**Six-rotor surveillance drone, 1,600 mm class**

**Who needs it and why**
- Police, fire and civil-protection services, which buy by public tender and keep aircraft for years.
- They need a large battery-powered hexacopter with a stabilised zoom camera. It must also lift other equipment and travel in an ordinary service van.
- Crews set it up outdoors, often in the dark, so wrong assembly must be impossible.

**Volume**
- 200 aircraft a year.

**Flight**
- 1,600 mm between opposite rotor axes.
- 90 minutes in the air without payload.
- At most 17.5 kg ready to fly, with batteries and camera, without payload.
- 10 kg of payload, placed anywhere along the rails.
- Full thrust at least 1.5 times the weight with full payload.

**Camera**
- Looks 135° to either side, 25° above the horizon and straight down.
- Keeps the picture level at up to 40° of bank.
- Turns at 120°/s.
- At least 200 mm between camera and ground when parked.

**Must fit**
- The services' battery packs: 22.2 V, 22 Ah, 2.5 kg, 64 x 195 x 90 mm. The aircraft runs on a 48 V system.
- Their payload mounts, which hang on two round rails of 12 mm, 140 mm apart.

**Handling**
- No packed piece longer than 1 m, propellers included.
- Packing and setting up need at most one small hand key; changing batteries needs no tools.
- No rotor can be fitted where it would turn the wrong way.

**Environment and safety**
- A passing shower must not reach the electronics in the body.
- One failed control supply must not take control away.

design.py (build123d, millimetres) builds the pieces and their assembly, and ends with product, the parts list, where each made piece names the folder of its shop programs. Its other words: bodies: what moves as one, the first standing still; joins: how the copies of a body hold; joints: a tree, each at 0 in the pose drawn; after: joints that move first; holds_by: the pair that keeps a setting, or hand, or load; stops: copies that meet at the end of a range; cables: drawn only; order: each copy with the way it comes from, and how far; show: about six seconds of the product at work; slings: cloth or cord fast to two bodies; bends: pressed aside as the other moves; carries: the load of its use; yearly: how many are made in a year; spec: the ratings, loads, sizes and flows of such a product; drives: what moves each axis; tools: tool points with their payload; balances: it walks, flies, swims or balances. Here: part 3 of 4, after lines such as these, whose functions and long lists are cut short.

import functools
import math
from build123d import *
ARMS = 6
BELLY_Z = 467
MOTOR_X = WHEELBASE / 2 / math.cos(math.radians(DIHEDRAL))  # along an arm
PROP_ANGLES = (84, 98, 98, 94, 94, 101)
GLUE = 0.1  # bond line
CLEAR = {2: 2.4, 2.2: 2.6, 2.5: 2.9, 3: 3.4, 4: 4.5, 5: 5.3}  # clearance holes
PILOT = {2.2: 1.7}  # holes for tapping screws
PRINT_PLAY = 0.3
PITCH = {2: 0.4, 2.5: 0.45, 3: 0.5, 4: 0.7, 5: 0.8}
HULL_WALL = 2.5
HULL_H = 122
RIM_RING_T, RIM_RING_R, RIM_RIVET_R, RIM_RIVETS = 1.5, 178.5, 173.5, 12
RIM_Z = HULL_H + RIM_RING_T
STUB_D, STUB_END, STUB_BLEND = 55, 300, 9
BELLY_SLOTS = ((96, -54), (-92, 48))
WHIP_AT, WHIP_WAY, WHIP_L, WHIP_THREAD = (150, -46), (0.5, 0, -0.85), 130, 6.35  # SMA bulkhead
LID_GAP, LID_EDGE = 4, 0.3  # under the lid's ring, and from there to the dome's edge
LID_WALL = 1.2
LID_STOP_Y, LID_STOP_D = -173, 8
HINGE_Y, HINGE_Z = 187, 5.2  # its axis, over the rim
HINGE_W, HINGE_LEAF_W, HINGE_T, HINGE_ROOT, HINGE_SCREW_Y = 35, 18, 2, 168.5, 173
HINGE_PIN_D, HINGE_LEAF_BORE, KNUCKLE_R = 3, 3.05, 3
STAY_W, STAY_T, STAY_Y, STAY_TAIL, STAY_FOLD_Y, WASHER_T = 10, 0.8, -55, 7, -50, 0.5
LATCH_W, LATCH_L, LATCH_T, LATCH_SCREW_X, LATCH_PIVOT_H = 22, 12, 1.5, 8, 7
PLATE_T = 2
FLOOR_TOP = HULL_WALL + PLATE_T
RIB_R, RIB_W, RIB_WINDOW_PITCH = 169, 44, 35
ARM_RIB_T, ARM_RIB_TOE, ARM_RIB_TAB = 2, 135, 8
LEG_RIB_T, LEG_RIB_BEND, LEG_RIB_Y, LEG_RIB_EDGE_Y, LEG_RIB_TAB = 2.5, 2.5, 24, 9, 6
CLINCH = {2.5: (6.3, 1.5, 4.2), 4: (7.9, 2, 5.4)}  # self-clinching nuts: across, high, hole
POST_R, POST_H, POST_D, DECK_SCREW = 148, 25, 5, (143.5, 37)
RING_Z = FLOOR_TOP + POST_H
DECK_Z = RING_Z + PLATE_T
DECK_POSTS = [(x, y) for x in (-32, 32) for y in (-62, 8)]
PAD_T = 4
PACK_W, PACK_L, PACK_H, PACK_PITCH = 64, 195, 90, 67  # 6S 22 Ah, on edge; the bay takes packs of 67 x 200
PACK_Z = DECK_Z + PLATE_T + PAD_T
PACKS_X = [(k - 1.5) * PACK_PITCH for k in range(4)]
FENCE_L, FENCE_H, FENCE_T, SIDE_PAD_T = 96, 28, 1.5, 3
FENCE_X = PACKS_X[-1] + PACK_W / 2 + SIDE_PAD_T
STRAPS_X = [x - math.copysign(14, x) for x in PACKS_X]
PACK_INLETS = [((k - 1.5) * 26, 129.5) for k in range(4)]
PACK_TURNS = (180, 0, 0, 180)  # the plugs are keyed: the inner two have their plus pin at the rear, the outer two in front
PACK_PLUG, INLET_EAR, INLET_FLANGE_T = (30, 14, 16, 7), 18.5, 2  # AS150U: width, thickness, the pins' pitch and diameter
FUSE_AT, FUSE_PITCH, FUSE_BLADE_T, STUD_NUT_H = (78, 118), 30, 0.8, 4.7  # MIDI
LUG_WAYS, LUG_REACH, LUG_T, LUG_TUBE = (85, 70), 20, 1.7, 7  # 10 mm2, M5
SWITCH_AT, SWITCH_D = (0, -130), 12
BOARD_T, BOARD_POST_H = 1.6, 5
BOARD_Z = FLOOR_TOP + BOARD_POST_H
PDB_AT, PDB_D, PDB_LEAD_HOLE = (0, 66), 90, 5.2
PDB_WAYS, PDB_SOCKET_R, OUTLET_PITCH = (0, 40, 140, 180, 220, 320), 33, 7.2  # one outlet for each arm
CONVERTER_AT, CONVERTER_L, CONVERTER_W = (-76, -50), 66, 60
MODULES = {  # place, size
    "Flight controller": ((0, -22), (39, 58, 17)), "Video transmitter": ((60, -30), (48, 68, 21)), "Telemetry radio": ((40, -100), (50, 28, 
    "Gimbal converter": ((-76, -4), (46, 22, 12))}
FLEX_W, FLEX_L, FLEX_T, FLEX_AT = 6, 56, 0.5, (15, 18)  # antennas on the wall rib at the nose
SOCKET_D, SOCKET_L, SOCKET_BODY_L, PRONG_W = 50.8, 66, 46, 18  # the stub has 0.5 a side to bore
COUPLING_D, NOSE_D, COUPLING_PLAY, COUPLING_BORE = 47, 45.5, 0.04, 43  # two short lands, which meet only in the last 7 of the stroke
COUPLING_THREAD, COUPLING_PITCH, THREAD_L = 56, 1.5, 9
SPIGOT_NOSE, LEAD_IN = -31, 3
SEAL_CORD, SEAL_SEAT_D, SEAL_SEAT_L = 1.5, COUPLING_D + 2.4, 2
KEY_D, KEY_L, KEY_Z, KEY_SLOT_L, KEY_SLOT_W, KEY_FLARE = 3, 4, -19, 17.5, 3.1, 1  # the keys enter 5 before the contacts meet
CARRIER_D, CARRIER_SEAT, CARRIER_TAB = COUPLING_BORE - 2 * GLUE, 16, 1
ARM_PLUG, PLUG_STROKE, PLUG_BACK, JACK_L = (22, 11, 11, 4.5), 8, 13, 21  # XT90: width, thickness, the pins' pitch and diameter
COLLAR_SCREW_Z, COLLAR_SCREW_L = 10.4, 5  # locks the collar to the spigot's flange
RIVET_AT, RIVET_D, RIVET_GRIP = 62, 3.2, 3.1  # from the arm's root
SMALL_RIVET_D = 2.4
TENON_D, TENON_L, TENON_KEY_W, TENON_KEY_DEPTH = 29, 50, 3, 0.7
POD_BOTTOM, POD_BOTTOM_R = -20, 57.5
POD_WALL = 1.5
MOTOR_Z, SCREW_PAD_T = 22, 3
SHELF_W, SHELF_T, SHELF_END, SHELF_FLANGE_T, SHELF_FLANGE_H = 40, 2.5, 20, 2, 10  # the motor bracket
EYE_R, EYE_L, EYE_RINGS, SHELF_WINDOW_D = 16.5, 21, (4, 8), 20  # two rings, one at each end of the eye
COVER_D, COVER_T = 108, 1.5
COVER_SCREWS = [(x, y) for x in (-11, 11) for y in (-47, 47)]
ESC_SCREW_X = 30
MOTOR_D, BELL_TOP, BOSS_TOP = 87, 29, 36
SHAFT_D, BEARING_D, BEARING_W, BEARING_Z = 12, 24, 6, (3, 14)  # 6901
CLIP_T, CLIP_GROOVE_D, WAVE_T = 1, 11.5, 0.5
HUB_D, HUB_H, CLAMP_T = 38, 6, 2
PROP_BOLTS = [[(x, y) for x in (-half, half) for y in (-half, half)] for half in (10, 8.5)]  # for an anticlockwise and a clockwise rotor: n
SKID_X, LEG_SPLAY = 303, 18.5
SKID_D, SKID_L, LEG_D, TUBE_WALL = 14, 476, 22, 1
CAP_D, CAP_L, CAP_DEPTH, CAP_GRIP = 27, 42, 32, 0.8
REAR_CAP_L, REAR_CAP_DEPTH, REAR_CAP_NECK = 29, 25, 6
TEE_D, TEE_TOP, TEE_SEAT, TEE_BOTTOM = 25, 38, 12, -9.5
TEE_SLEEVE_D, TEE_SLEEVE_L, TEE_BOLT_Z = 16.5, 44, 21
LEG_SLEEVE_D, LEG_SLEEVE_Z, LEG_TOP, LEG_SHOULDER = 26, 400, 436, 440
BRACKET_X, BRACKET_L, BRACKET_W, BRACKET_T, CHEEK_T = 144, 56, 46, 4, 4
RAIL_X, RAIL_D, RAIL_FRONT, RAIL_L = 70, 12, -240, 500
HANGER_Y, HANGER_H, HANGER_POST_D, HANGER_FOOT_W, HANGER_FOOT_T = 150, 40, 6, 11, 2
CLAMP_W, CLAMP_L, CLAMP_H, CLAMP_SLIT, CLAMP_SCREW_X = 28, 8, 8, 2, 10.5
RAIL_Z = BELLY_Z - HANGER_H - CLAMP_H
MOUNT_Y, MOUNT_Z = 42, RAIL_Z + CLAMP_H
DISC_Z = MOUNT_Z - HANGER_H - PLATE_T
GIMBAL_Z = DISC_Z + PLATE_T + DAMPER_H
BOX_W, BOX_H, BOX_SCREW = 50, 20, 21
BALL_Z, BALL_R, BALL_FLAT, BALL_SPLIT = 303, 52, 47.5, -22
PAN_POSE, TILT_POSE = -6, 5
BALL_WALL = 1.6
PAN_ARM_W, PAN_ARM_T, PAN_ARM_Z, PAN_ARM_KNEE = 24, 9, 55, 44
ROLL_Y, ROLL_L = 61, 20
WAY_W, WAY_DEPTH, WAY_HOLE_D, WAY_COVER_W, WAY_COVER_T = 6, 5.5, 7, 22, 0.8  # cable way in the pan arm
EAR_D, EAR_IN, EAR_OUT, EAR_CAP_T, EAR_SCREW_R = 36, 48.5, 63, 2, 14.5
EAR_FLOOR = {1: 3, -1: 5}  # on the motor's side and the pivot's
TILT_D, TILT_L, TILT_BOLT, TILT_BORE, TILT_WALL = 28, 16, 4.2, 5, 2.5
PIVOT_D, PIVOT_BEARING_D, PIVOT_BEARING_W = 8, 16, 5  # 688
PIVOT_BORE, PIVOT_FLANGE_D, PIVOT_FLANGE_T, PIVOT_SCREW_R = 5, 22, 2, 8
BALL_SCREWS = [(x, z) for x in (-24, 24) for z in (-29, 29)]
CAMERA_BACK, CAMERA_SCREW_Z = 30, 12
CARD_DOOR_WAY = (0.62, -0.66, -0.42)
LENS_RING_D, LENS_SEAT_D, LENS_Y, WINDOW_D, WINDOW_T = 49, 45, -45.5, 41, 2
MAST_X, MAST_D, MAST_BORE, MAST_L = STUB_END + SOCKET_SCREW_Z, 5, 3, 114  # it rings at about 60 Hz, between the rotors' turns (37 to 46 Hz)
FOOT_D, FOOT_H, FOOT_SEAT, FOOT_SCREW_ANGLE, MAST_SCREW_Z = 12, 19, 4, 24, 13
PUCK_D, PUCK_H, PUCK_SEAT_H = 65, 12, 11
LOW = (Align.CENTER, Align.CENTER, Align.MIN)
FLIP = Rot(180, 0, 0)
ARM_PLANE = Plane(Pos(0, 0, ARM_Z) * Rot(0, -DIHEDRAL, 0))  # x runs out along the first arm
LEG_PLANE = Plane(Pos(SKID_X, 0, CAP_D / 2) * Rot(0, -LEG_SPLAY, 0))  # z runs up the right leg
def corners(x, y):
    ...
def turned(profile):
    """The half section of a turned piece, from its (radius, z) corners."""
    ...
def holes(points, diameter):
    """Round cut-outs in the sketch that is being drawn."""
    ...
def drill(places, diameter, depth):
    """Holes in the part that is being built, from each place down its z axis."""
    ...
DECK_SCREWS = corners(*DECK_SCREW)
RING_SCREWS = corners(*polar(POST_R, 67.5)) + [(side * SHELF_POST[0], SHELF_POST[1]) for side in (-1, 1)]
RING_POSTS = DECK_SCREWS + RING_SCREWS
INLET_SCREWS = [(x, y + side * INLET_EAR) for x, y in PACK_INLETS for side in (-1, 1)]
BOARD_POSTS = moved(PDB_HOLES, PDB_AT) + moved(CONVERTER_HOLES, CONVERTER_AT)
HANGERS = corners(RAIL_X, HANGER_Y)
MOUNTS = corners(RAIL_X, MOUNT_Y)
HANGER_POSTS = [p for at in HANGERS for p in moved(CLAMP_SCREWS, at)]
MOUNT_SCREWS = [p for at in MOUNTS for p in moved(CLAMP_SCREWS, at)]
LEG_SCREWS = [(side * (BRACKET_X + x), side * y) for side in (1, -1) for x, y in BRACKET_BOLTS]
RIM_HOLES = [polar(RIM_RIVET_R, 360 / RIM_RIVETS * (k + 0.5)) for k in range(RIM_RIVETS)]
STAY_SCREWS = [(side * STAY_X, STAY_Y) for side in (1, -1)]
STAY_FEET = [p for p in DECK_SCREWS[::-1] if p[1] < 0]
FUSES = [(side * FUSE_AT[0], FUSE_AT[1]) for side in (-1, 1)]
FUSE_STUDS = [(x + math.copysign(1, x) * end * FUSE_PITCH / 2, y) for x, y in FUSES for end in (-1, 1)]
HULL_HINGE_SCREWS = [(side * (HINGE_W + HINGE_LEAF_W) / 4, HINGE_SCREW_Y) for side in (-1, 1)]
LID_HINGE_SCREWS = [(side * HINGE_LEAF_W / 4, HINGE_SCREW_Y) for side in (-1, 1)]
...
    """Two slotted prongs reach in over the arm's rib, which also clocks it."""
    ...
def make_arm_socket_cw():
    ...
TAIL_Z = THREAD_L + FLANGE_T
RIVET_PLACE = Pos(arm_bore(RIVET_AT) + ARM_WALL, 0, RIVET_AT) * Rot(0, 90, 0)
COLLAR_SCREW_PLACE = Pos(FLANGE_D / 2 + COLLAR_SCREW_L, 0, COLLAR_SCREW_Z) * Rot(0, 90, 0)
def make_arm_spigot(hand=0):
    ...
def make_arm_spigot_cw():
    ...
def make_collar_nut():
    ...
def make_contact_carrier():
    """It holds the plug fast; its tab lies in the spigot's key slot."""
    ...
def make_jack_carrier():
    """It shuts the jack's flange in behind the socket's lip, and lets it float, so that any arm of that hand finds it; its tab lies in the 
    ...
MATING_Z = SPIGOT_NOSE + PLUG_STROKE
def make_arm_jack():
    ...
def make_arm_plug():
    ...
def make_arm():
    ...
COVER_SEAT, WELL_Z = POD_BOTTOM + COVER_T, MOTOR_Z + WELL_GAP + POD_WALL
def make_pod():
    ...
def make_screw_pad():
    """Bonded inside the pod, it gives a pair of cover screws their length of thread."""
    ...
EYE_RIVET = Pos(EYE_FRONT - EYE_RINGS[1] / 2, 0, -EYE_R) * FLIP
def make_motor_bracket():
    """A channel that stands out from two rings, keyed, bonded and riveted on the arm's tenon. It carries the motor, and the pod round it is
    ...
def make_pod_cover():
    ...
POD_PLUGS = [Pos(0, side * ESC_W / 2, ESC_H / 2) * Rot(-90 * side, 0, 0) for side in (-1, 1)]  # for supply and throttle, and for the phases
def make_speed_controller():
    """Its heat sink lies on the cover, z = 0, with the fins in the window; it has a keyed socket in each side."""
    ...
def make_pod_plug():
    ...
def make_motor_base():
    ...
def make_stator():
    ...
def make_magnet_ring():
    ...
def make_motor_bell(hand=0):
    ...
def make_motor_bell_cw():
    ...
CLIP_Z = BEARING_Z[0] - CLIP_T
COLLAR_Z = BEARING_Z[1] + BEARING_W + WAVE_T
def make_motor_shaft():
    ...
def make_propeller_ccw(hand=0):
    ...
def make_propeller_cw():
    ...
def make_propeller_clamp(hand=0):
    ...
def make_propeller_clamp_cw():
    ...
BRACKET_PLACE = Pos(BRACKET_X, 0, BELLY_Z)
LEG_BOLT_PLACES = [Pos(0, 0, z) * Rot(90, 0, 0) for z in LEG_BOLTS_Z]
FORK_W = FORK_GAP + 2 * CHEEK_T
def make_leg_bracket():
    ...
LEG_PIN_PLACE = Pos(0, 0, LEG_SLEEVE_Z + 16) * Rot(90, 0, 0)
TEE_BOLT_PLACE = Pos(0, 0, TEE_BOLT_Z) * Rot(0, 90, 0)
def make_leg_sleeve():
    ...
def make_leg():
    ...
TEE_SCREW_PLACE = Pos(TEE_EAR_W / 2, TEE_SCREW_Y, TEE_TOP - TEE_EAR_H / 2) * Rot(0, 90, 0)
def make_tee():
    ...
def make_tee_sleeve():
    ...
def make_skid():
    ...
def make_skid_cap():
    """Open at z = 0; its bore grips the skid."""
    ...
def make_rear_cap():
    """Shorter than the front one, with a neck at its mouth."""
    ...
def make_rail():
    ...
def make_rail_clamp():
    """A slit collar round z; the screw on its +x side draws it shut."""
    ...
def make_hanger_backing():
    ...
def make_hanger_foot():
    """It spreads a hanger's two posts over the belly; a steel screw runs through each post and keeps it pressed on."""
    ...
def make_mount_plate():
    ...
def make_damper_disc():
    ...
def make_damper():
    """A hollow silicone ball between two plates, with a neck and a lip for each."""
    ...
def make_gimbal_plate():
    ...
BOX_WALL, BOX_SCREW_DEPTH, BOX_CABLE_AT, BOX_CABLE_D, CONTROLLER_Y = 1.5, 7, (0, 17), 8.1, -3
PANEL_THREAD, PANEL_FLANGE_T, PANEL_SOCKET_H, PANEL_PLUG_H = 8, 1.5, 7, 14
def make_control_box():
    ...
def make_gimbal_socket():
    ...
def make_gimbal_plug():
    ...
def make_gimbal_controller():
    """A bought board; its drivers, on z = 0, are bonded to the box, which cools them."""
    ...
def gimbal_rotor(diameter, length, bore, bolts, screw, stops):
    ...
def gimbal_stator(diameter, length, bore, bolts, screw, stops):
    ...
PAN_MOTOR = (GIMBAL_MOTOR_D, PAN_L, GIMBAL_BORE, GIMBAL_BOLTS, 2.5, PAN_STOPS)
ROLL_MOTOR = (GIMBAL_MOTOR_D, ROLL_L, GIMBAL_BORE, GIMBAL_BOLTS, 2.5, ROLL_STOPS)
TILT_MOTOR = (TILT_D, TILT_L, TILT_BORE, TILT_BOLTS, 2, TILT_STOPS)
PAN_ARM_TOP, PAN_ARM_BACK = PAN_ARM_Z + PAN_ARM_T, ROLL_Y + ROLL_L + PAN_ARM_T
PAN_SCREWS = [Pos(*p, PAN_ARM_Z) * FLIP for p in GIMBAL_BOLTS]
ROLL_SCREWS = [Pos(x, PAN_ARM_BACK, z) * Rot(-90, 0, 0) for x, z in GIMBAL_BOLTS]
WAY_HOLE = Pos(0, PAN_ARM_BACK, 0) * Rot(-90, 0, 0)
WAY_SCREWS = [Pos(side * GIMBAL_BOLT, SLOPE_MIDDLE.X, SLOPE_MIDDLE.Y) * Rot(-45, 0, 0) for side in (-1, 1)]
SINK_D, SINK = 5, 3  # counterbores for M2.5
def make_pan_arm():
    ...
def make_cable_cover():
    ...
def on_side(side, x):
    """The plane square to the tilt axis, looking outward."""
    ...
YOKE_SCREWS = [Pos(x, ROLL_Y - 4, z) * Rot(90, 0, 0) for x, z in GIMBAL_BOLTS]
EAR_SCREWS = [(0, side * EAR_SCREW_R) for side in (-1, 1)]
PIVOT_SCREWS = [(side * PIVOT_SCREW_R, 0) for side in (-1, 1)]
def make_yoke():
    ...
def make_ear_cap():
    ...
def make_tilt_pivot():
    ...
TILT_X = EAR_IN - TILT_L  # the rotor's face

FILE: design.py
SPLIT_PLANE = Plane.XZ.offset(-BALL_SPLIT)  # looks forward
BALL_SCREW_SEAT = BALL_SPLIT + 3
CAMERA_SCREWS = [Pos(0, CAMERA_BACK + 3, side * CAMERA_SCREW_Z) * Rot(-90, 0, 0) for side in (-1, 1)]


def make_ball_shell():
    with BuildPart() as room:
        Sphere(BALL_R - BALL_WALL)
        Box(2 * (BALL_FLAT - BALL_WALL), 2 * BALL_R, 2 * BALL_R, mode=Mode.INTERSECT)
        with BuildSketch(on_side(1, TILT_X - TILT_WALL)):  # well for the tilt motor
            Circle(TILT_D / 2 + 1 + BALL_WALL)
        with BuildSketch(on_side(-1, BALL_FLAT - PIVOT_BEARING_W - 1.5)):  # boss for the bearing
            Circle(PIVOT_BEARING_D / 2 + 3)
        with BuildSketch(Plane(origin=(0, CAMERA_BACK, 0), z_dir=(0, 1, 0), x_dir=(1, 0, 0))):  # pillar for the camera
            SlotCenterToCenter(2 * CAMERA_SCREW_Z, 9, rotation=90)
        with BuildSketch(Plane(origin=(0, BALL_SPLIT, 0), z_dir=(0, 1, 0), x_dir=(1, 0, 0))):  # pillars for the front shell
            with Locations(*BALL_SCREWS):
                Circle(4)
        extrude(amount=2 * BALL_R, mode=Mode.SUBTRACT)
    with BuildPart() as shell:
        Sphere(BALL_R)
        Box(2 * BALL_FLAT, 2 * BALL_R + 2, 2 * BALL_R + 2, mode=Mode.INTERSECT)
        add(room.part, mode=Mode.SUBTRACT)
        split(bisect_by=SPLIT_PLANE, keep=Keep.BOTTOM)
        right, left = on_side(1, BALL_FLAT).location, on_side(-1, BALL_FLAT).location
        drill([right], TILT_D + 2, BALL_FLAT - TILT_X)
        drill([right], TILT_BORE + 1, BALL_FLAT)
        drill([right * Pos(p) for p in TILT_BOLTS], CLEAR[2], BALL_FLAT)
        drill([left], PIVOT_BEARING_D, PIVOT_BEARING_W)
        drill([left], PIVOT_BEARING_D - 1.2, BALL_FLAT)
        for places, diameter in ((CAMERA_SCREWS, CLEAR[2]), ([Pos(x, BALL_SCREW_SEAT, z) * Rot(-90, 0, 0) for x, z in BALL_SCREWS], CLEAR[2.2])):
            drill(places, diameter, 3)
            drill([at * FLIP for at in places], SINK_D, 2 * BALL_R)
    return shell.part


def make_ball_front():
    lip = math.sqrt((BALL_R - BALL_WALL) ** 2 - BALL_SPLIT ** 2) - PRINT_PLAY
    with BuildPart() as room:
        Sphere(BALL_R - BALL_WALL)
        with BuildSketch(SPLIT_PLANE.offset(-1)):
            with Locations(*BALL_SCREWS):
                Circle(3.5)
        with BuildSketch(SPLIT_PLANE):
            Circle(BALL_R)
            Circle(lip - 1.2, mode=Mode.SUBTRACT)
        extrude(amount=BALL_R, mode=Mode.SUBTRACT)
        with BuildSketch(Plane.XZ.offset(-LENS_Y - 4)):
            Circle(BALL_R)
        extrude(amount=BALL_R, mode=Mode.SUBTRACT)
    with BuildPart() as front:
        Sphere(BALL_R)
        with BuildSketch(Plane(Vector(CARD_DOOR_WAY) * (BALL_R + 1), z_dir=CARD_DOOR_WAY, x_dir=Vector(0, 0, 1).cross(Vector(CARD_DOOR_WAY)))):  # the card door's recess
            RectangleRounded(17, 9, 1.5)
        extrude(amount=-1.7, mode=Mode.SUBTRACT)
        add(room.part, mode=Mode.SUBTRACT)
        split(bisect_by=SPLIT_PLANE)
        with BuildSketch(SPLIT_PLANE):  # the lip that locates it
            Circle(lip)
            Circle(lip - 1.2, mode=Mode.SUBTRACT)
            Rectangle(2 * BALL_R, 2 * BALL_FLAT / 2.4, mode=Mode.SUBTRACT)
            holes(BALL_SCREWS, 8.6)
        extrude(amount=-2)
        split(bisect_by=Plane.XZ.offset(-LENS_Y), keep=Keep.BOTTOM)
        drill([Pos(0, LENS_Y, 0) * Rot(90, 0, 0)], LENS_SEAT_D + 2 * PRINT_PLAY, 6)
        drill([Pos(x, BALL_SPLIT, z) * Rot(-90, 0, 0) for x, z in BALL_SCREWS], PILOT[2.2], 7.5)
    return front.part


LENS_RING_H = 4
LENS_RING_OUTSIDE = [(LENS_SEAT_D / 2 - 0.4, -4), (LENS_SEAT_D / 2, -3.6), (LENS_SEAT_D / 2, 0), (LENS_RING_D / 2, 0), (LENS_RING_D / 2, LENS_RING_H - 1), (LENS_RING_D / 2 - 1, LENS_RING_H)]
LENS_RING_INSIDE = [(WINDOW_D / 2 + 1, LENS_RING_H), (WINDOW_D / 2 + 0.3, LENS_RING_H - 1), (WINDOW_D / 2 + 0.3, 0.5), (WINDOW_D / 2 - 2, 0.5), (WINDOW_D / 2 - 2, -4)]


def make_lens_ring():
    with BuildPart() as bezel:
        revolve(turned(LENS_RING_OUTSIDE + LENS_RING_INSIDE), Axis.Z)
    return bezel.part


def make_window():
    with BuildPart() as window:
        Cylinder(WINDOW_D / 2, WINDOW_T, align=LOW)
    return window.part


def make_camera():
    """A zoom block with the gimbal's gyroscope on top; it looks along +z from its back."""
    with BuildPart() as camera:
        with BuildSketch():
            RectangleRounded(38, 40, 3)
        extrude(amount=44)
        Cylinder(17, CAMERA_BACK - LENS_Y - 5, align=LOW)
        drill([Pos(0, 0, CAMERA_BACK - LENS_Y - 5)], 27, 2)
        with Locations((0, 21.5, 22)):
            Box(14, 3, 16)
        drill([Pos(0, side * CAMERA_SCREW_Z) * FLIP for side in (-1, 1)], 2, 4)
    return camera.part


# Standard parts

def cap_screw(d, length):
    """ISO 4762."""
    head, key = {2: (3.8, 1.5), 2.5: (4.5, 2), 3: (5.5, 2.5), 4: (7, 3)}[d]
    with BuildPart() as screw:
        revolve(turned([(0, -length), (0.38 * d, -length), (d / 2, 0.12 * d - length), (d / 2, 0), (head / 2, 0), (head / 2, 0.9 * d), (head / 2 - 0.1 * d, d), (0, d)]), Axis.Z)
        with BuildSketch(Plane.XY.offset(d)):
            RegularPolygon(key / 2, 6, major_radius=False)
        extrude(amount=-0.55 * d, mode=Mode.SUBTRACT)
    return screw.part


def button_screw(d, length):
    """ISO 7380."""
    head, high, key = {2.5: (4.7, 1.4, 1.5), 3: (5.7, 1.65, 2), 5: (9.5, 2.75, 3)}[d]
    with BuildPart() as screw:
        revolve(turned([(0, -length), (0.38 * d, -length), (d / 2, 0.12 * d - length), (d / 2, 0), (head / 2, 0), (head / 2, 0.15 * high), (0.42 * head, 0.5 * high), (0.23 * head, high), (0, high)]), Axis.Z)
        with BuildSketch(Plane.XY.offset(high)):
            RegularPolygon(key / 2, 6, major_radius=False)
        extrude(amount=-0.6 * high, mode=Mode.SUBTRACT)
    return screw.part


def set_screw(d, length):
    """ISO 4026."""
    with BuildPart() as screw:
        revolve(turned([(0, -length), (0.38 * d, -length), (d / 2, 0.12 * d - length), (d / 2, 0), (0, 0)]), Axis.Z)
        with BuildSketch():
            RegularPolygon(d / 4, 6, major_radius=False)
        extrude(amount=-0.65 * d, mode=Mode.SUBTRACT)
    return screw.part


def blind_rivet(d, grip):
    """As set, swollen into its hole, with what is left of its mandrel."""
    shank = 0.5 + 0.05 / d
    head = [(0, 0.125), (0.31, 0.125), (0.31, 0.4), (0.66, 0.33), (1.04, 0.14), (1.04, 0), (shank, 0)]
    bulb = [(shank, 0), (0.66, -0.1), (0.72, -0.4), (0.53, -1), (0.44, -1.28), (0.22, -1.4), (0, -1.4)]
    with BuildPart() as rivet:
        revolve(turned([(r * d, z * d) for r, z in head] + [(r * d, z * d - grip) for r, z in bulb]), Axis.Z)
    return rivet.part


def clinch_nut(d):
    across, high, hole = CLINCH[d]
    with BuildPart() as clinched:
        revolve(turned([(d / 2, -0.9), (hole / 2, -0.9), (hole / 2, 0), (across / 2, 0), (across / 2, high), (d / 2, high)]), Axis.Z)
    return clinched.part


def tapping_screw(d, length):
    head, high = 1.9 * d, 0.83 * d
    with BuildPart() as screw:
        revolve(turned([(0, -length), (0.1 * d, -length), (d / 2, 0.8 * d - length), (d / 2, 0), (head / 2, 0), (head / 2, 0.55 * high), (0.33 * head, high), (0, high)]), Axis.Z)
        with Locations((0, 0, high)), PolarLocations(0, 2, angular_range=180):
            Box(0.5 * head, 0.12 * head, high, mode=Mode.SUBTRACT)
    return screw.part


def nut(d, flats, height, collar=0):
    with BuildPart() as hexagon:
        with BuildSketch():
            RegularPolygon(flats / 2, 6, major_radius=False)
        extrude(amount=height)
        if collar:
            Cylinder(0.47 * flats, collar, align=LOW)
        Hole(d / 2)
    return hexagon.part


def dowel(d, length):
    with BuildPart() as pin:
        Cylinder(d / 2, length, align=LOW)
        chamfer(pin.edges().filter_by(GeomType.CIRCLE), 0.1 * d)
    return pin.part


def standoff(length):
    """Round, aluminium, tapped M3 at both ends."""
    with BuildPart() as post:
        Cylinder(POST_D / 2, length, align=LOW)
        drill([Pos(0, 0, length), FLIP], 3, 10)
    return post.part


def plain_ring(bore, outside, width):
    return tube(outside, (outside - bore) / 2, width)


def make_circlip():
    """DIN 471, 12 x 1."""
    with BuildPart() as clip:
        with BuildSketch():
            Circle(7.8)
            Circle(CLIP_GROOVE_D / 2, mode=Mode.SUBTRACT)
            with Locations((7, 0)):
                Rectangle(6, 2, mode=Mode.SUBTRACT)
        extrude(amount=CLIP_T)
    return clip.part


def make_o_ring():
    with BuildPart() as seal:
        Torus((COUPLING_D + SEAL_CORD) / 2, SEAL_CORD / 2)
    return seal.part


# Where things stand

HULL = Pos(0, 0, BELLY_Z)
LID = HULL * LID_PLACE
RIM = HULL * Pos(0, 0, RIM_Z)
ARM_FRAMES = [HULL * Rot(0, 0, 360 / ARMS * k) * ARM_PLANE.location for k in range(ARMS)]
COUPLINGS = [HULL * at for at in STUB_ENDS]
RIVETS = [at * Pos(0, 0, TAIL_Z) * RIVET_PLACE * Pos(0, 0, 0.05) for at in COUPLINGS]
PODS = [at * Pos(MOTOR_X, 0, 0) for at in ARM_FRAMES]
COVERS = [at * Pos(0, 0, POD_BOTTOM) for at in PODS]
MOTORS = [at * Pos(0, 0, MOTOR_Z) for at in PODS]
ROTORS = [at * Rot(0, 0, angle) for at, angle in zip(MOTORS, PROP_ANGLES)]
PROPELLERS = [at * Pos(0, 0, BOSS_TOP) for at in ROTORS]
CONTROLLERS = [at * Pos(0, 0, COVER_T) for at in COVERS]
SPOKE_FRAMES = [HULL * Rot(0, 0, 360 / ARMS * k) for k in range(ARMS)]
RIBS = [HULL * Rot(0, 0, 360 / ARMS * (k + 0.5)) * Pos(RIB_R, 0, HULL_WALL + RIB_H / 2) * Rot(90, 90, 0) for k in range(ARMS)]
FLEXES = [RIBS[4] * Pos(side * FLEX_AT[0], FLEX_AT[1]) * Rot(0, 180, 0) for side in (1, -1)]
OUTLETS = [HULL * Pos(*PDB_AT, BOARD_Z + BOARD_T) * Rot(0, 0, way) * Pos(PDB_SOCKET_R, 0) for way in PDB_WAYS]
PACK_PLUGS = [HULL * Pos(*p, DECK_Z + PLUG_STROKE) * Rot(0, 0, turn) * FLIP for p, turn in zip(PACK_INLETS, PACK_TURNS)]
FUSE_Z = DECK_Z + STUD_NUT_H
LUGS = [HULL * Pos(x, y, FUSE_Z + FUSE_BLADE_T) * Rot(0, 0, way if x > 0 else 180 - way) for (x, y), way in zip(FUSE_STUDS, 2 * LUG_WAYS)]
DECK_TOP = DECK_Z + PLATE_T
STAY_ENDS = [HULL * Pos(*p, DECK_TOP + FENCE_T + STAY_T) for p in STAY_FEET] + [LID * Pos(*p, -STAY_T) * FLIP for p in STAY_SCREWS]
FEET = [HULL * at for at in FOOT_PLACES]

MAST = FEET[0] * Pos(0, 0, STUB_D / 2 + FOOT_SEAT)
SIDES = [Rot(0, 0, 0), Rot(0, 0, 180)]
LEGS = [side * LEG_PLANE.location for side in SIDES]
SKIDS = [Pos(side * SKID_X, 0, CAP_D / 2) * Rot(-90, 0, 0) for side in (1, -1)]
GIMBAL = Pos(0, 0, BALL_Z)
PAN = GIMBAL * Rot(0, 0, PAN_POSE)
BALL = PAN * Rot(TILT_POSE, 0, 0)
ROLL_SEAT = PAN * Pos(0, ROLL_Y, 0) * Rot(-90, 0, 0)
EAR_FLOORS = [PAN * on_side(side, EAR_IN + EAR_FLOOR[side]).location for side in (1, -1)]
EARS = [PAN * on_side(side, EAR_OUT).location for side in (1, -1)]
LENS = BALL * Pos(0, LENS_Y, 0) * Rot(90, 0, 0)
BOX_TOP = GIMBAL_Z + PLATE_T + BOX_H
PANEL = Pos(*BOX_CABLE_AT, BOX_TOP)
CURVE = 0.3  # what a nut or a rivet's bulb stands off a curved wall
RIM_GRIP, LATCH_GRIP, EYE_GRIP = RIM_RING_T + HULL_WALL, LATCH_T + HULL_WALL + CURVE, 4.4

if __name__ == "__main__":
    button = functools.cache(button_screw)
    cap = functools.cache(cap_screw)
    tapping = functools.cache(tapping_screw)
    lock_25, lock_3, lock_4, lock_5, nut_5 = nut(2.5, 5, 2, 2.75), nut(3, 5.5, 2.4, 4), nut(4, 7, 3.2, 5), nut(5, 8, 4.7, 6.2), nut(5, 8, STUD_NUT_H)
    washer, collar_screw, fuse, lug, stay, belly_grommet = plain_ring(3.2, 7, WASHER_T), set_screw(3, COLLAR_SCREW_L), make_fuse(), make_lug(), make_lid_stay(), make_belly_grommet()
    rivet, clinch = functools.cache(blind_rivet), functools.cache(clinch_nut)
    socket, socket_cw, spigot, spigot_cw = make_arm_socket(), make_arm_socket_cw(), make_arm_spigot(), make_arm_spigot_cw()
    rib, arm_rib, collar, carrier, jack_carrier, arm, pod = make_wall_rib(), make_arm_rib(), make_collar_nut(), make_contact_carrier(), make_jack_carrier(), make_arm(), make_pod()
    motor_bracket, cover, controller, base, stator, magnets, bell, shaft = make_motor_bracket(), make_pod_cover(), make_speed_controller(), make_motor_base(), make_stator(), make_magnet_ring(), make_motor_bell(), make_motor_shaft()
    propeller_ccw, propeller_cw, propeller_clamp, propeller_clamp_cw, bell_cw = make_propeller_ccw(), make_propeller_cw(), make_propeller_clamp(), make_propeller_clamp_cw(), make_motor_bell_cw()
    inner_ring, outer_ring, wave_washer, circlip, o_ring, key = plain_ring(SHAFT_D, 15.8, BEARING_W), plain_ring(16.2, BEARING_D, BEARING_W), plain_ring(SHAFT_D + 0.2, 15.5, WAVE_T), make_circlip(), make_o_ring(), dowel(KEY_D, KEY_L)
    arm_plug, arm_jack, pod_plug, pack_plug, pack_jack, outlet, outlet_plug = make_arm_plug(), make_arm_jack(), make_pod_plug(), make_pack_plug(), socket_half(PACK_PLUG), make_outlet(), make_outlet_plug()
    ring_post, deck_post, mount_post, spacer, hanger_post = standoff(POST_H), standoff(POST_H + PLATE_T), standoff(HANGER_H), plain_ring(3.2, 6, BOARD_POST_H), plain_ring(3.2, HANGER_POST_D, HANGER_H - HANGER_FOOT_T)
    battery, strap_root, strap, fence, side_pad = make_battery(), make_strap_root(), make_battery_strap(), make_pack_fence(), make_side_pad()
    foot, screw_pad, right_rib, left_rib, flex_antenna = make_mast_foot(), make_screw_pad(), make_leg_rib_right(), make_leg_rib_left(), make_flex_antenna()
    bracket, leg_sleeve, leg, tee, tee_sleeve, skid, skid_cap, rear_cap = make_leg_bracket(), make_leg_sleeve(), make_leg(), make_tee(), make_tee_sleeve(), make_skid(), make_skid_cap(), make_rear_cap()
    rail, rail_clamp, hanger_backing, hanger_foot, disc, damper, ear_cap = make_rail(), make_rail_clamp(), make_hanger_backing(), make_hanger_foot(), make_damper_disc(), make_damper(), make_ear_cap()

    assembly = Compound(children=[
        HULL * make_hull(),  # Hull-1
        HULL * Pos(0, 0, HULL_WALL) * make_floor_plate(),  # Floor plate-1
        *[at * rib for at in RIBS],  # Wall rib
        *[at * Pos(0, ARM_RIB_T / 2) * Rot(90, 0, 0) * arm_rib for at in SPOKE_FRAMES],  # Arm rib
        *[HULL * side * right_rib for side in SIDES],  # Leg rib right
        *[HULL * side * left_rib for side in SIDES],  # Leg rib left
        HULL * Pos(0, 0, HULL_H) * make_rim_ring(),  # Rim ring-1
        *[RIM * Pos(p) * rivet(RIVET_D, RIM_GRIP) for p in RIM_HOLES],  # Rim rivet
        *[HULL * Pos(p) * belly_grommet for p in BELLY_SLOTS],  # Belly grommet
        *[HULL * Pos(*p, FLOOR_TOP) * ring_post for p in RING_POSTS],  # Ring post
        *[HULL * Pos(*p, FLOOR_TOP) * deck_post for p in DECK_POSTS],  # Deck post
        *[HULL * Pos(p) * FLIP * button(3, 10) for p in RING_POSTS + DECK_POSTS],  # Floor screw
        *[HULL * Pos(*p, FLOOR_TOP) * spacer for p in BOARD_POSTS],  # Board spacer
        *[HULL * Pos(p) * FLIP * button(3, 16) for p in BOARD_POSTS],  # Board screw
        *[HULL * Pos(*p, BOARD_Z + BOARD_T) * lock_3 for p in BOARD_POSTS],  # Board nut
        HULL * Pos(*PDB_AT, BOARD_Z) * make_power_board(),  # Power board-1
        HULL * Pos(*CONVERTER_AT, BOARD_Z) * make_converter_board(),  # Converter board-1
        *[at * outlet for at in OUTLETS],  # Outlet
        *[at * outlet_plug for at in OUTLETS],  # Outlet plug
        HULL * Pos(*MODULES["Flight controller"][0], FLOOR_TOP) * make_module("Flight controller"),  # Flight controller-1
        HULL * Pos(*MODULES["Video transmitter"][0], FLOOR_TOP) * make_module("Video transmitter"),  # Video transmitter-1
        HULL * Pos(*MODULES["Telemetry radio"][0], FLOOR_TOP) * make_module("Telemetry radio"),  # Telemetry radio-1
        HULL * Pos(*MODULES["Receiver"][0], FLOOR_TOP) * make_module("Receiver"),  # Receiver-1
        HULL * Pos(*MODULES["Gimbal converter"][0], FLOOR_TOP) * make_module("Gimbal converter"),  # Gimbal converter-1
        *[at * flex_antenna for at in FLEXES],  # Flex antenna
        HULL * Pos(WHIP_AT) * make_whip(),  # Whip antenna-1
        HULL * Pos(*WHIP_AT, HULL_WALL) * nut(WHIP_THREAD, 8, 2),  # Antenna nut-1
        HULL * Pos(0, 0, RING_Z) * make_support_ring(),  # Support ring-1
        *[HULL * Pos(*p, DECK_Z) * button(3, 8) for p in RING_SCREWS],  # Ring screw
        HULL * Pos(SWITCH_AT) * FLIP * make_arming_switch(),  # Arming switch-1
        HULL * Pos(*SWITCH_AT, FLOOR_TOP) * nut(SWITCH_D, 14, 2),  # Switch nut-1
        *[at * pack_jack for at in PACK_PLUGS],  # Pack socket
        *[at * pack_plug for at in PACK_PLUGS],  # Pack plug
        *[HULL * Pos(*p, DECK_Z + INLET_FLANGE_T) * button(2.5, 8) for p in INLET_SCREWS],  # Inlet screw
        *[HULL * Pos(*p, RING_Z) * FLIP * lock_25 for p in INLET_SCREWS],  # Inlet nut
        *[HULL * Pos(*p, RING_Z) * FLIP * button(5, 16) for p in FUSE_STUDS],  # Fuse stud
        *[HULL * Pos(*p, DECK_Z) * nut_5 for p in FUSE_STUDS],  # Stud nut
        *[HULL * Pos(*p, FUSE_Z) * fuse for p in FUSES],  # Fuse
        *[at * lug for at in LUGS],  # Fuse lug
        *[at * Pos(0, 0, LUG_T) * lock_5 for at in LUGS],  # Fuse nut
        HULL * Pos(0, 0, DECK_Z) * make_battery_deck(),  # Battery deck-1
        *[HULL * side * Pos(0, 0, DECK_TOP) * fence for side in SIDES],  # Pack fence
        *[HULL * Pos(0, 0, DECK_TOP + (FENCE_H + PAD_T) / 2) * on_side(1, k * PACK_PITCH - FENCE_X).location * side_pad for k in range(5)],  # Side pad
        *[HULL * Pos(*p, DECK_TOP) * button(3, 10) for p in DECK_POSTS],  # Deck screw
        *[HULL * Pos(*p, DECK_TOP + FENCE_T) * button(3, 12) for p in DECK_SCREWS if p not in STAY_FEET],  # Fence screw
        *[HULL * Pos(x, 0) * stay for x, _ in STAY_SCREWS],  # Lid stay
        *[at * washer for at in STAY_ENDS],  # Stay washer
        *[at * Pos(0, 0, WASHER_T) * button(3, 12) for at in STAY_ENDS],  # Stay screw
        *[LID * Pos(*p, PLATE_T) * lock_3 for p in STAY_SCREWS],  # Stay nut
        HULL * Pos(0, 0, PACK_Z - PAD_T) * make_battery_pad(),  # Battery pad-1
        *[HULL * Pos(x, 0, PACK_Z) * battery for x in PACKS_X],  # Battery
        *[HULL * Pos(x, 0, DECK_Z) * strap_root for x in STRAPS_X],  # Strap root
        *[HULL * Pos(x, 0, PACK_Z + PACK_H) * FLIP * strap for x in STRAPS_X],  # Battery strap
        RIM * make_gasket(),  # Gasket-1
        RIM * Pos(0, LID_STOP_Y) * plain_ring(3.2, LID_STOP_D, LID_GAP),  # Lid stop-1
        RIM * make_hinge_base(),  # Hinge base-1
        *[RIM * Pos(*p, HINGE_T) * button(2.5, 6) for p in HULL_HINGE_SCREWS],  # Hinge screw
        *[RIM * Pos(*p, -RIM_RING_T) * FLIP * clinch(2.5) for p in HULL_HINGE_SCREWS],  # Hinge nut
        RIM * Pos(-HINGE_W / 2, HINGE_Y, HINGE_Z) * Rot(0, 90, 0) * dowel(HINGE_PIN_D, HINGE_W),  # Hinge pin-1
        LID * make_lid(),  # Lid-1
        LID * make_lid_ring(),  # Lid ring-1
        RIM * make_hinge_leaf(),  # Hinge leaf-1
        *[RIM * Pos(*p, LEAF_UNDERSIDE) * FLIP * button(2.5, 8) for p in LID_HINGE_SCREWS],  # Leaf screw
        *[LID * Pos(*p, PLATE_T) * lock_25 for p in LID_HINGE_SCREWS],  # Leaf nut
        HULL * LATCH_SEAT * make_latch_base(),  # Latch base-1
        HULL * LATCH_LINE * make_latch_strap(),  # Latch strap-1
        *[HULL * LATCH_SEAT * at * Pos(0, 0, LATCH_T) * rivet(SMALL_RIVET_D, LATCH_GRIP) for at in LATCH_SCREWS],  # Latch rivet
        LID * KEEPER_SEAT * make_latch_keeper(),  # Latch keeper-1
        *[LID * KEEPER_SEAT * at * Pos(0, 0, LATCH_T) * button(2.5, 8) for at in LATCH_SCREWS],  # Keeper screw
        *[LID * KEEPER_SEAT * at * Pos(0, 0, -GLUE - LID_WALL - CURVE) * FLIP * lock_25 for at in LATCH_SCREWS],  # Keeper nut
        *[at * foot for at in FEET],  # Mast foot
        *[at * screw * Pos(0, 0, 2.5) * button(2.5, 8) for at in FEET for screw in FOOT_SCREWS],  # Foot screw
        *[at * MAST_SCREW * tapping(2.2, 6.5) for at in FEET],  # Mast screw
        MAST * make_mast(),  # Mast-1
        MAST * Pos(0, 0, MAST_L - PUCK_SEAT_H) * make_antenna_seat(),  # Antenna seat-1
        MAST * Pos(0, 0, MAST_L) * make_puck(),  # Navigation antenna-1
        *[at * socket for at in COUPLINGS[0::2]],  # Arm socket
        *[at * socket_cw for at in COUPLINGS[1::2]],  # Arm socket CW
        *[at * screw * button(3, 6) for at in COUPLINGS for screw in SOCKET_SCREWS],  # Socket screw
        *[at * pin * FLIP * key for k, at in enumerate(COUPLINGS) for pin in KEY_PLACES[k % 2]],  # Key pin
        *[at * Pos(0, 0, JACK_BACK - PLATE_T) * jack_carrier for at in COUPLINGS],  # Jack carrier
        *[at * Pos(0, 0, SPIGOT_NOSE + CARRIER_SEAT - PLATE_T) * carrier for at in COUPLINGS],  # Contact carrier
        *[at * Pos(0, 0, MATING_Z) * arm_jack for at in COUPLINGS],  # Arm jack
        *[at * Pos(0, 0, MATING_Z) * arm_plug for at in COUPLINGS],  # Arm plug
        *[at * spigot for at in COUPLINGS[0::2]],  # Arm spigot
        *[at * spigot_cw for at in COUPLINGS[1::2]],  # Arm spigot CW
        *[at * Pos(0, 0, THREAD_L - SEAL_SEAT_L / 2) * o_ring for at in COUPLINGS],  # O-ring
        *[at * collar for at in COUPLINGS],  # Collar nut
        *[at * COLLAR_SCREW_PLACE * collar_screw for at in COUPLINGS],  # Collar screw
        *[at * Pos(0, 0, TAIL_Z) * arm for at in COUPLINGS],  # Arm
        *[at * rivet(RIVET_D, RIVET_GRIP) for at in RIVETS],  # Arm rivet
        *[at * pod for at in PODS],  # Pod
        *[at * Pos(0, side * COVER_SCREWS[-1][1], COVER_SEAT + POD_WALL) * screw_pad for at in PODS for side in (-1, 1)],  # Screw pad
        *[at * motor_bracket for at in PODS],  # Motor bracket
        *[at * EYE_RIVET * rivet(SMALL_RIVET_D, EYE_GRIP) for at in PODS],  # Bracket rivet
        *[at * Pos(*p, -SHELF_T) * FLIP * cap(4, 8) for at in MOTORS for p in MOTOR_BOLTS],  # Motor screw
        *[at * cover for at in COVERS],  # Pod cover
        *[at * Pos(p) * FLIP * tapping(2.2, 6.5) for at in COVERS for p in COVER_SCREWS],  # Cover screw
        *[at * controller for at in CONTROLLERS],  # Speed controller
        *[at * POD_PLUGS[1] * pod_plug for at in CONTROLLERS],  # Supply plug
        *[at * POD_PLUGS[0] * pod_plug for at in CONTROLLERS],  # Phase plug
        *[at * Pos(side * ESC_SCREW_X, 0) * FLIP * button(2.5, 6) for at in COVERS for side in (-1, 1)],  # Controller screw
        *[at * base for at in MOTORS],  # Motor base
        *[at * stator for at in MOTORS],  # Stator
        *[at * Pos(0, 0, z) * outer_ring for at in MOTORS for z in BEARING_Z],  # Bearing outer ring
        *[at * Pos(0, 0, z) * inner_ring for at in ROTORS for z in BEARING_Z],  # Bearing inner ring
        *[at * shaft for at in ROTORS],  # Motor shaft
        *[at * Pos(0, 0, COLLAR_Z - WAVE_T) * wave_washer for at in ROTORS],  # Wave washer
        *[at * Pos(0, 0, CLIP_Z) * circlip for at in ROTORS],  # Circlip
        *[at * bell for at in ROTORS[0::2]],  # Motor bell
        *[at * bell_cw for at in ROTORS[1::2]],  # Motor bell CW
        *[at * magnets for at in ROTORS],  # Magnet ring
        *[at * propeller_ccw for at in PROPELLERS[0::2]],  # Propeller CCW
        *[at * propeller_cw for at in PROPELLERS[1::2]],  # Propeller CW
        *[at * Pos(0, 0, HUB_H) * propeller_clamp for at in PROPELLERS[0::2]],  # Propeller clamp
        *[at * Pos(0, 0, HUB_H) * propeller_clamp_cw for at in PROPELLERS[1::2]],  # Propeller clamp CW
        *[at * Pos(*p, HUB_H + CLAMP_T) * cap(3, 14) for k, at in enumerate(PROPELLERS) for p in PROP_BOLTS[k % 2]],  # Propeller screw
        *[side * BRACKET_PLACE * bracket for side in SIDES],  # Leg bracket
        *[HULL * Pos(*p, -BRACKET_T) * FLIP * cap(4, 12) for p in LEG_SCREWS],  # Bracket screw
        *[HULL * Pos(*p, HULL_WALL + LEG_RIB_T) * clinch(4) for p in LEG_SCREWS],  # Bracket nut
        *[at * leg_sleeve for at in LEGS],  # Leg sleeve
        *[at * bolt * Pos(0, 0, FORK_W / 2) * cap(4, 30) for at in LEGS for bolt in LEG_BOLT_PLACES],  # Leg bolt
        *[at * bolt * Pos(0, 0, -FORK_W / 2) * FLIP * lock_4 for at in LEGS for bolt in LEG_BOLT_PLACES],  # Leg nut
        *[at * leg for at in LEGS],  # Leg
        *[at * LEG_PIN_PLACE * Pos(0, 0, LEG_SLEEVE_D / 2) * button(3, 30) for at in LEGS],  # Sleeve screw
        *[at * LEG_PIN_PLACE * Pos(0, 0, -LEG_SLEEVE_D / 2) * FLIP * lock_3 for at in LEGS],  # Sleeve nut
        *[at * tee for at in LEGS],  # Tee
        *[at * TEE_SCREW_PLACE * cap(3, 10) for at in LEGS],  # Tee screw
        *[at * TEE_BOLT_PLACE * Pos(0, 0, TEE_D / 2) * button(3, 30) for at in LEGS],  # Tee bolt
        *[at * TEE_BOLT_PLACE * Pos(0, 0, -TEE_D / 2) * FLIP * lock_3 for at in LEGS],  # Tee nut
        *[at * Pos(0, 0, -TEE_SLEEVE_L / 2) * tee_sleeve for at in SKIDS],  # Tee sleeve
        *[at * Pos(0, 0, -SKID_L / 2) * skid for at in SKIDS],  # Skid
        *[at * FLIP * Pos(0, 0, SKID_L / 2 - CAP_DEPTH) * skid_cap for at in SKIDS],  # Front cap
        *[at * Pos(0, 0, SKID_L / 2 - REAR_CAP_DEPTH) * rear_cap for at in SKIDS],  # Rear cap
        *[HULL * Pos(*p, HULL_WALL) * hanger_backing for p in HANGERS],  # Hanger backing
        *[HULL * Pos(*p, -HANGER_FOOT_T) * hanger_foot for p in HANGERS],  # Hanger foot
        *[HULL * Pos(*p, -HANGER_H) * hanger_post for p in HANGER_POSTS],  # Hanger post
        *[Pos(x, y, RAIL_Z) * SIDES[x < 0] * Rot(90, 0, 0) * rail_clamp for x, y in HANGERS + MOUNTS],  # Rail clamp
        *[Pos(*p, RAIL_Z - CLAMP_H) * FLIP * cap(3, 65) for p in HANGER_POSTS],  # Hanger screw
        *[Pos(*p, RAIL_Z - CLAMP_H) * FLIP * cap(3, 25) for p in MOUNT_SCREWS],  # Clamp screw
        *[Pos(side * RAIL_X, RAIL_FRONT, RAIL_Z) * Rot(-90, 0, 0) * rail for side in (-1, 1)],  # Rail
        Pos(0, 0, MOUNT_Z) * make_mount_plate(),  # Mount plate-1
        *[Pos(*p, MOUNT_Z + PLATE_T) * lock_3 for p in MOUNT_SCREWS],  # Mount nut
        *[Pos(*p, DISC_Z + PLATE_T) * mount_post for p in DISCS],  # Mount post
        *[at * Pos(p) * button(3, 8) for at in (Pos(0, 0, MOUNT_Z + PLATE_T), Pos(0, 0, DISC_Z) * FLIP) for p in DISCS],  # Post screw
        *[Pos(0, 0, DISC_Z) * at * disc for at in DISC_PLACES],  # Damper disc
        *[Pos(*p, DISC_Z + PLATE_T) * damper for p in DAMPERS],  # Damper
        Pos(0, 0, GIMBAL_Z) * make_gimbal_plate(),  # Gimbal plate-1
        Pos(0, 0, GIMBAL_Z + PLATE_T) * make_control_box(),  # Control box-1
        Pos(0, CONTROLLER_Y, BOX_TOP - BOX_WALL) * make_gimbal_controller(),  # Gimbal controller-1
        PANEL * make_gimbal_socket(),  # Gimbal socket-1
        PANEL * Pos(0, 0, -BOX_WALL) * FLIP * nut(PANEL_THREAD, 10, 2),  # Gimbal socket nut-1
        PANEL * make_gimbal_plug(),  # Gimbal plug-1
        *[Pos(*p, GIMBAL_Z) * FLIP * button(2.5, 8) for p in corners(BOX_SCREW, BOX_SCREW)],  # Box screw
        GIMBAL * Pos(0, 0, PAN_ARM_TOP) * gimbal_stator(*PAN_MOTOR),  # Pan stator-1
        *[Pos(*p, GIMBAL_Z + PLATE_T) * button(2.5, 6) for p in GIMBAL_BOLTS],  # Pan stator screw
        PAN * Pos(0, 0, PAN_ARM_TOP) * gimbal_rotor(*PAN_MOTOR),  # Pan rotor-1
        PAN * make_pan_arm(),  # Pan arm-1
        *[PAN * at * Pos(0, 0, -SINK) * cap(2.5, 10) for at in PAN_SCREWS + ROLL_SCREWS],  # Pan arm screw
        PAN * WAY_HOLE * Pos(0, 0, -PAN_ARM_T) * plain_ring(WAY_HOLE_D - 1, WAY_HOLE_D - 0.04, PAN_ARM_T - WAY_DEPTH),  # Cable bush-1
        PAN * make_cable_cover(),  # Cable cover-1
        *[PAN * at * Pos(0, 0, WAY_COVER_T) * cap(2, 6) for at in WAY_SCREWS],  # Cable cover screw
        ROLL_SEAT * gimbal_stator(*ROLL_MOTOR),  # Roll stator-1
        ROLL_SEAT * gimbal_rotor(*ROLL_MOTOR),  # Roll rotor-1
        PAN * make_yoke(),  # Yoke-1
        *[PAN * at * cap(2.5, 8) for at in YOKE_SCREWS],  # Yoke screw
        *[at * ear_cap for at in EARS],  # Ear cap
        *[at * Pos(*p, EAR_CAP_T) * tapping(2.2, 6.5) for at in EARS for p in EAR_SCREWS],  # Ear screw
        PAN * on_side(1, TILT_X).location * gimbal_stator(*TILT_MOTOR),  # Tilt stator-1
        *[EAR_FLOORS[0] * Pos(p) * cap(2, 6) for p in TILT_BOLTS],  # Tilt stator screw
        EAR_FLOORS[1] * make_tilt_pivot(),  # Tilt pivot-1
        *[EAR_FLOORS[1] * Pos(*p, PIVOT_FLANGE_T) * tapping(2.2, 6.5) for p in PIVOT_SCREWS],  # Pivot screw
        PAN * on_side(-1, BALL_FLAT - PIVOT_BEARING_W).location * plain_ring(PIVOT_D, 10.6, PIVOT_BEARING_W),  # Pivot inner ring-1
        BALL * on_side(-1, BALL_FLAT - PIVOT_BEARING_W).location * plain_ring(11, PIVOT_BEARING_D, PIVOT_BEARING_W),  # Pivot outer ring-1
        BALL * on_side(1, TILT_X).location * gimbal_rotor(*TILT_MOTOR),  # Tilt rotor-1
        *[BALL * on_side(1, TILT_X - TILT_WALL).location * Pos(p) * FLIP * cap(2, 6) for p in TILT_BOLTS],  # Tilt rotor screw
        BALL * make_ball_shell(),  # Ball shell-1
        BALL * Pos(0, CAMERA_BACK, 0) * Rot(90, 0, 0) * make_camera(),  # Camera-1
        *[BALL * at * cap(2, 6) for at in CAMERA_SCREWS],  # Camera screw
        BALL * make_ball_front(),  # Ball front-1
        *[BALL * Pos(x, BALL_SCREW_SEAT, z) * Rot(-90, 0, 0) * tapping(2.2, 9.5) for x, z in BALL_SCREWS],  # Ball screw

        LENS * make_lens_ring(),  # Lens ring-1
        LENS * Pos(0, 0, 0.5) * make_window(),  # Window-1
    ])


# The product

UP, DOWN = [0, 0, 1], [0, 0, -1]
CARBON, GLOSS = "#3a4042 plastic", "#101214 paint"
BLACK, SLATE, GREY = "#17191b anodised", "#2c3133 anodised", "#3a4042 anodised"
HOLLOW = "PA6"
FILLED = "PA6-GF30"
SHEET = "phenolic laminate"
TUBE = "aluminium 7075-T6"
ALLOY, STRONG = "aluminium 6061-T6", "aluminium 7075-T6"


def point(place, *p):
    return [round(v, 2) for v in (place * Pos(*(p or (0, 0, 0)))).position]


def way(place, *direction):
    return [round(v, 5) for v in (place * Pos(*(direction or UP))).position - place.position]


def copies(name, count, first=1):
    return [f"{name}-{first + n}" for n in range(count)]


def of(name, k, count=1):
    """The copies on arm or leg number k."""
    return copies(name, count, k * count + 1)


def made(material, finish, *names, **more):
    return {name: {"folder": name.lower().replace(" ", "_"), "material": material, "finish": finish, **more} for name in names}


def standard(size, *names, finish="blackened steel"):
    return {name: {"bought": size, "finish": finish} for name in names}


def unit(name, material, finish, grams, **more):
    return {"bought": name, "material": material, "finish": finish, "grams": grams, **more}


def thread(male, d, start, end, pitch=None):
    return {"male": male, "d": d, "pitch": pitch or PITCH[d], "from": list(start), "to": list(end)}


def tapped(d, points, z0, z1):
    return [thread(False, d, (*p, z0), (*p, z1)) for p in points]


def post(length):
    return unit(f"round standoff M3 x {length}, female-female, aluminium", "aluminium", BLACK, round(0.045 * length, 1), threads=tapped(3, [(0, 0)], 0, 10) + tapped(3, [(0, 0)], length, length - 10))


def set_rivet(d, length, grip, grams):
    return unit(f"black blind rivet {d} x {length}, dome head, aluminium, set in a stack of {grip:g}", "aluminium AlMg3.5", BLACK, grams, set=True)


def clinched(d, grams):
    return unit(f"self-clinching nut M{d}, for a hole of {CLINCH[d][2]}", "stainless steel", "stainless steel", grams, threads=tapped(d, [(0, 0)], -0.9, CLINCH[d][1]))


def gimbal_motor(axis, name, sizes, grams):
    _, length, _, bolts, screw, _ = sizes
    return {f"{axis} rotor": unit(name, "aluminium", BLACK, grams / 2, threads=tapped(screw, bolts, 0, 2 * screw)),
            f"{axis} stator": unit(name, "aluminium", BLACK, grams / 2, threads=tapped(screw, bolts, length, length - 2 * screw))}


def put(names, direction=None, travel=30, **more):
    return {"put": names if isinstance(names, list) else [names], **({"from": direction, "travel": travel} if direction else {}), **more}


def group(name, *steps):
    return {"group": name, "steps": list(steps)}


def radial(names, places, length, rise=0):
    """Pieces that are lowered through the opening and pushed out under the rim."""
    inward = [Vector(-x, -y).normalized() * length for x, y in places]
    return [put(name, path=[*([[0, 0, rise]] if rise else []), list(v), [0, 0, 160]]) for name, v in zip(names, inward)]


def propeller(k):
    return f"Propeller {'CW' if k % 2 else 'CCW'}-{k // 2 + 1}"


def handed(name, k):
    return f"{name}{' CW' if k % 2 else ''}-{k // 2 + 1}"


def foot_steps(k):
    return [put(of("Mast foot", k), way(FEET[k])), *[put(screw, way(FEET[k] * at), 15) for screw, at in zip(of("Foot screw", k, 2), FOOT_SCREWS)]]


def socket_steps(k):
    at, out, back = COUPLINGS[k], way(COUPLINGS[k]), way(COUPLINGS[k], *DOWN)
    return [group(f"socket {k + 1}", put(handed("Arm socket", k)), *[put(pin, way(at * place), 10) for pin, place in zip(of("Key pin", k, 2), KEY_PLACES[k % 2])], put(of("Arm jack", k), back, 50), put(of("Jack carrier", k), back, 40)),
            put(f"@socket {k + 1}", out, SOCKET_L + 10), *[put(screw, way(at * place), 12) for screw, place in zip(of("Socket screw", k, 2), SOCKET_SCREWS)]]


def arm_steps(k):
    n, out, back, up, down = k + 1, way(COUPLINGS[k]), way(COUPLINGS[k], *DOWN), way(PODS[k]), way(PODS[k], *DOWN)
    bearings = [list(pair) for pair in zip(of("Bearing outer ring", k, 2), of("Bearing inner ring", k, 2))]
    return [
        group(f"bell {n}", put(handed("Motor bell", k)), put(of("Motor shaft", k), down), put(of("Magnet ring", k), down), put(of("Wave washer", k), down)),
        group(f"motor {n}", put(of("Motor base", k)), put(bearings[0], down), put(bearings[1], up), put(of("Stator", k), up), put(f"@bell {n}", up, 40), put(of("Circlip", k), down, 10)),
        group(f"cover {n}", put(of("Pod cover", k)), put(of("Speed controller", k), up), put(of("Controller screw", k, 2), down, 15),
              put(of("Supply plug", k), way(PODS[k], 0, 1, 0), 15), put(of("Phase plug", k), way(PODS[k], 0, -1, 0), 15)),  # their leads reach out of the pod
        group(f"pod {n}", put(of("Pod", k)), *[put(name, path=[way(PODS[k], 0, side * 15, 0), way(PODS[k], 0, 0, -20)]) for name, side in zip(of("Screw pad", k, 2), (1, -1))]),
        group(f"arm {n}", put(handed("Arm spigot", k)), put(of("Contact carrier", k), back), put(of("Arm plug", k), back), put(of("O-ring", k), back, 50), put(of("Collar nut", k), out, 100),
              put(of("Arm", k), out, 90), put(of("Arm rivet", k), down, 15), put(f"@pod {n}", out, TENON_L + 10), put(of("Motor bracket", k), path=[way(PODS[k], EYE_L + 1, 0, 0), way(PODS[k], 0, 0, -60)]),
              put(of("Bracket rivet", k), down, 20), put(f"@motor {n}", up), put(of("Motor screw", k, 4), down, 60), put(f"@cover {n}", down), put(of("Cover screw", k, 4), down, 15)),
        put(f"@arm {n}", out, 60), put(of("Collar screw", k), down, 10)]


def propeller_steps(k):
    up = way(PODS[k])
    return [put(propeller(k), up), put(handed("Propeller clamp", k), up), put(of("Propeller screw", k, 4), up)]


def leg_steps(k):
    down, side, other = way(LEGS[k], *DOWN), way(LEGS[k], 0, -1, 0), way(LEGS[k], 0, 1, 0)
    return [
        group(f"skid {k + 1}", put(of("Tee", k)), put(of("Tee sleeve", k), [0, 1, 0], 50), put(of("Skid", k), [0, 1, 0], SKID_L / 2 + 40), put(of("Front cap", k), [0, -1, 0], 45), put(of("Rear cap", k), [0, 1, 0], 45)),
        group(f"leg {k + 1}", put(of("Leg sleeve", k)), put(of("Leg", k), down, 50), put(of("Sleeve screw", k), side, 40), put(of("Sleeve nut", k), other, 10), put(f"@skid {k + 1}", down, 40),
              put(of("Tee bolt", k), way(LEGS[k], 1, 0, 0), 40), put(of("Tee screw", k), way(LEGS[k], 1, 0, 0), 20), put(of("Tee nut", k), way(LEGS[k], -1, 0, 0), 10)),
        put(f"@leg {k + 1}", down, 50), put(of("Leg bolt", k, 2), side, 40), put(of("Leg nut", k, 2), other, 15)]


def gimbal_steps():
    front, back, right, left = way(PAN, 0, -1, 0), way(PAN, 0, 1, 0), way(PAN, 1, 0, 0), way(PAN, -1, 0, 0)
    lens, rear = way(BALL, 0, -1, 0), way(BALL, 0, 1, 0)
    return [
        group("lens", put("Ball front-1"), put("Lens ring-1", lens), put("Window-1", lens)),
        group("ball", put("Ball shell-1"), put(["Tilt rotor-1", "Tilt stator-1"], right), put(copies("Tilt rotor screw", 4), path=[way(PAN, -30, 0, 0), way(BALL, 0, -60, 0)]), put(["Pivot outer ring-1", "Pivot inner ring-1"], left),
              put("Camera-1", lens, 80), put(copies("Camera screw", 2), rear), put("@lens", lens), put(copies("Ball screw", 4), rear, 80)),
        group("box", put("Control box-1"), put("Gimbal socket-1", UP, 15), put("Gimbal socket nut-1", DOWN), put("Gimbal controller-1", DOWN)),
        group("gimbal", put("Gimbal plate-1"), put(["Pan stator-1", "Pan rotor-1"], DOWN), put(copies("Pan stator screw", 4), UP), put("@box", UP), put(copies("Box screw", 4), DOWN, 50),
              put("Pan arm-1", DOWN), put(copies("Pan arm screw", 4), DOWN), put("Cable bush-1", front, 10), put(["Roll stator-1", "Roll rotor-1"], front), put(copies("Pan arm screw", 4, 5), back),
              put("Cable cover-1", way(PAN, 0, 0.7, 0.2)), put(copies("Cable cover screw", 2), way(PAN * WAY_SCREWS[0]), 12), put("Yoke-1", front), put(copies("Yoke screw", 4), front, 90),
              put("@ball", front, 90), put(copies("Tilt stator screw", 4), right), put("Tilt pivot-1", left), put(copies("Pivot screw", 2), left), put("Ear cap-1", right), put("Ear cap-2", left),
              put(copies("Ear screw", 2), right), put(copies("Ear screw", 2, 3), left), put(copies("Damper", 12), DOWN, 20), put(copies("Damper disc", 4), DOWN, 20),
              put(copies("Mount post", 4), UP, 40), put(copies("Post screw", 4, 5), DOWN, 15)),
        *[group(f"rail {k + 1}", put(of("Rail", k)), *[put(f"Rail clamp-{2 * k + n}", [0, end, 0], RAIL_L / 2) for n, end in ((5, -1), (6, 1), (1, -1), (2, 1))]) for k in (0, 1)],
        group("mount", put("Mount plate-1"), put("@rail 1", DOWN), put("@rail 2", DOWN), put(copies("Clamp screw", 8), DOWN, 40), put(copies("Mount nut", 8), UP, 15), put("@gimbal", DOWN), put(copies("Post screw", 4), UP, 15),
              put(copies("Hanger post", 8), UP), put(copies("Hanger foot", 4), UP)),
        put("@mount", DOWN, 60), put(copies("Hanger screw", 8), DOWN, 75), put("Gimbal plug-1", UP, 15)]


def cable(d, colour, *stretches):
    """Each stretch is a body, a place, and points in that place."""
    return {"d": d, "finish": f"{colour} rubber", "through": [[body, point(place, *p)] for body, place, *points in stretches for p in points]}


def mirrored(points):
    return [(-x, *rest) for x, *rest in points]


RIGHT_WAYS = {0: [(88, 60), (106, 36), (116, 16)], 1: [], 5: [(66, 16), (100, 12), (113, -8), (113, -40), (108, -74), (90, -98)]}
POWER_WAYS = {**RIGHT_WAYS, 2: [], 3: mirrored([(80, 60), (104, 62), (113, 40), (116, 18)]), 4: mirrored([(66, 22), (100, 18), (115, -4), (115, -40), (114, -80), (90, -100)])}
RIGHT_SIGNALS = {0: [(13, 7, 13), (17, 15, 15), (40, 16, 24), (90, 14, 25), (130, 8, 25)], 1: [(6, 7, 13), (10, 17, 17), (28, 36, 26), (50, 80, 26), (64, 118, 24)], 5: [(10, -51, 13), (13, -62, 14), (24, -76, 22), (50, -98, 24), (66, -120, 25)]}
SIGNAL_WAYS = {**RIGHT_SIGNALS, 2: mirrored(RIGHT_SIGNALS[1]), 3: mirrored(RIGHT_SIGNALS[0]), 4: mirrored(RIGHT_SIGNALS[5])}
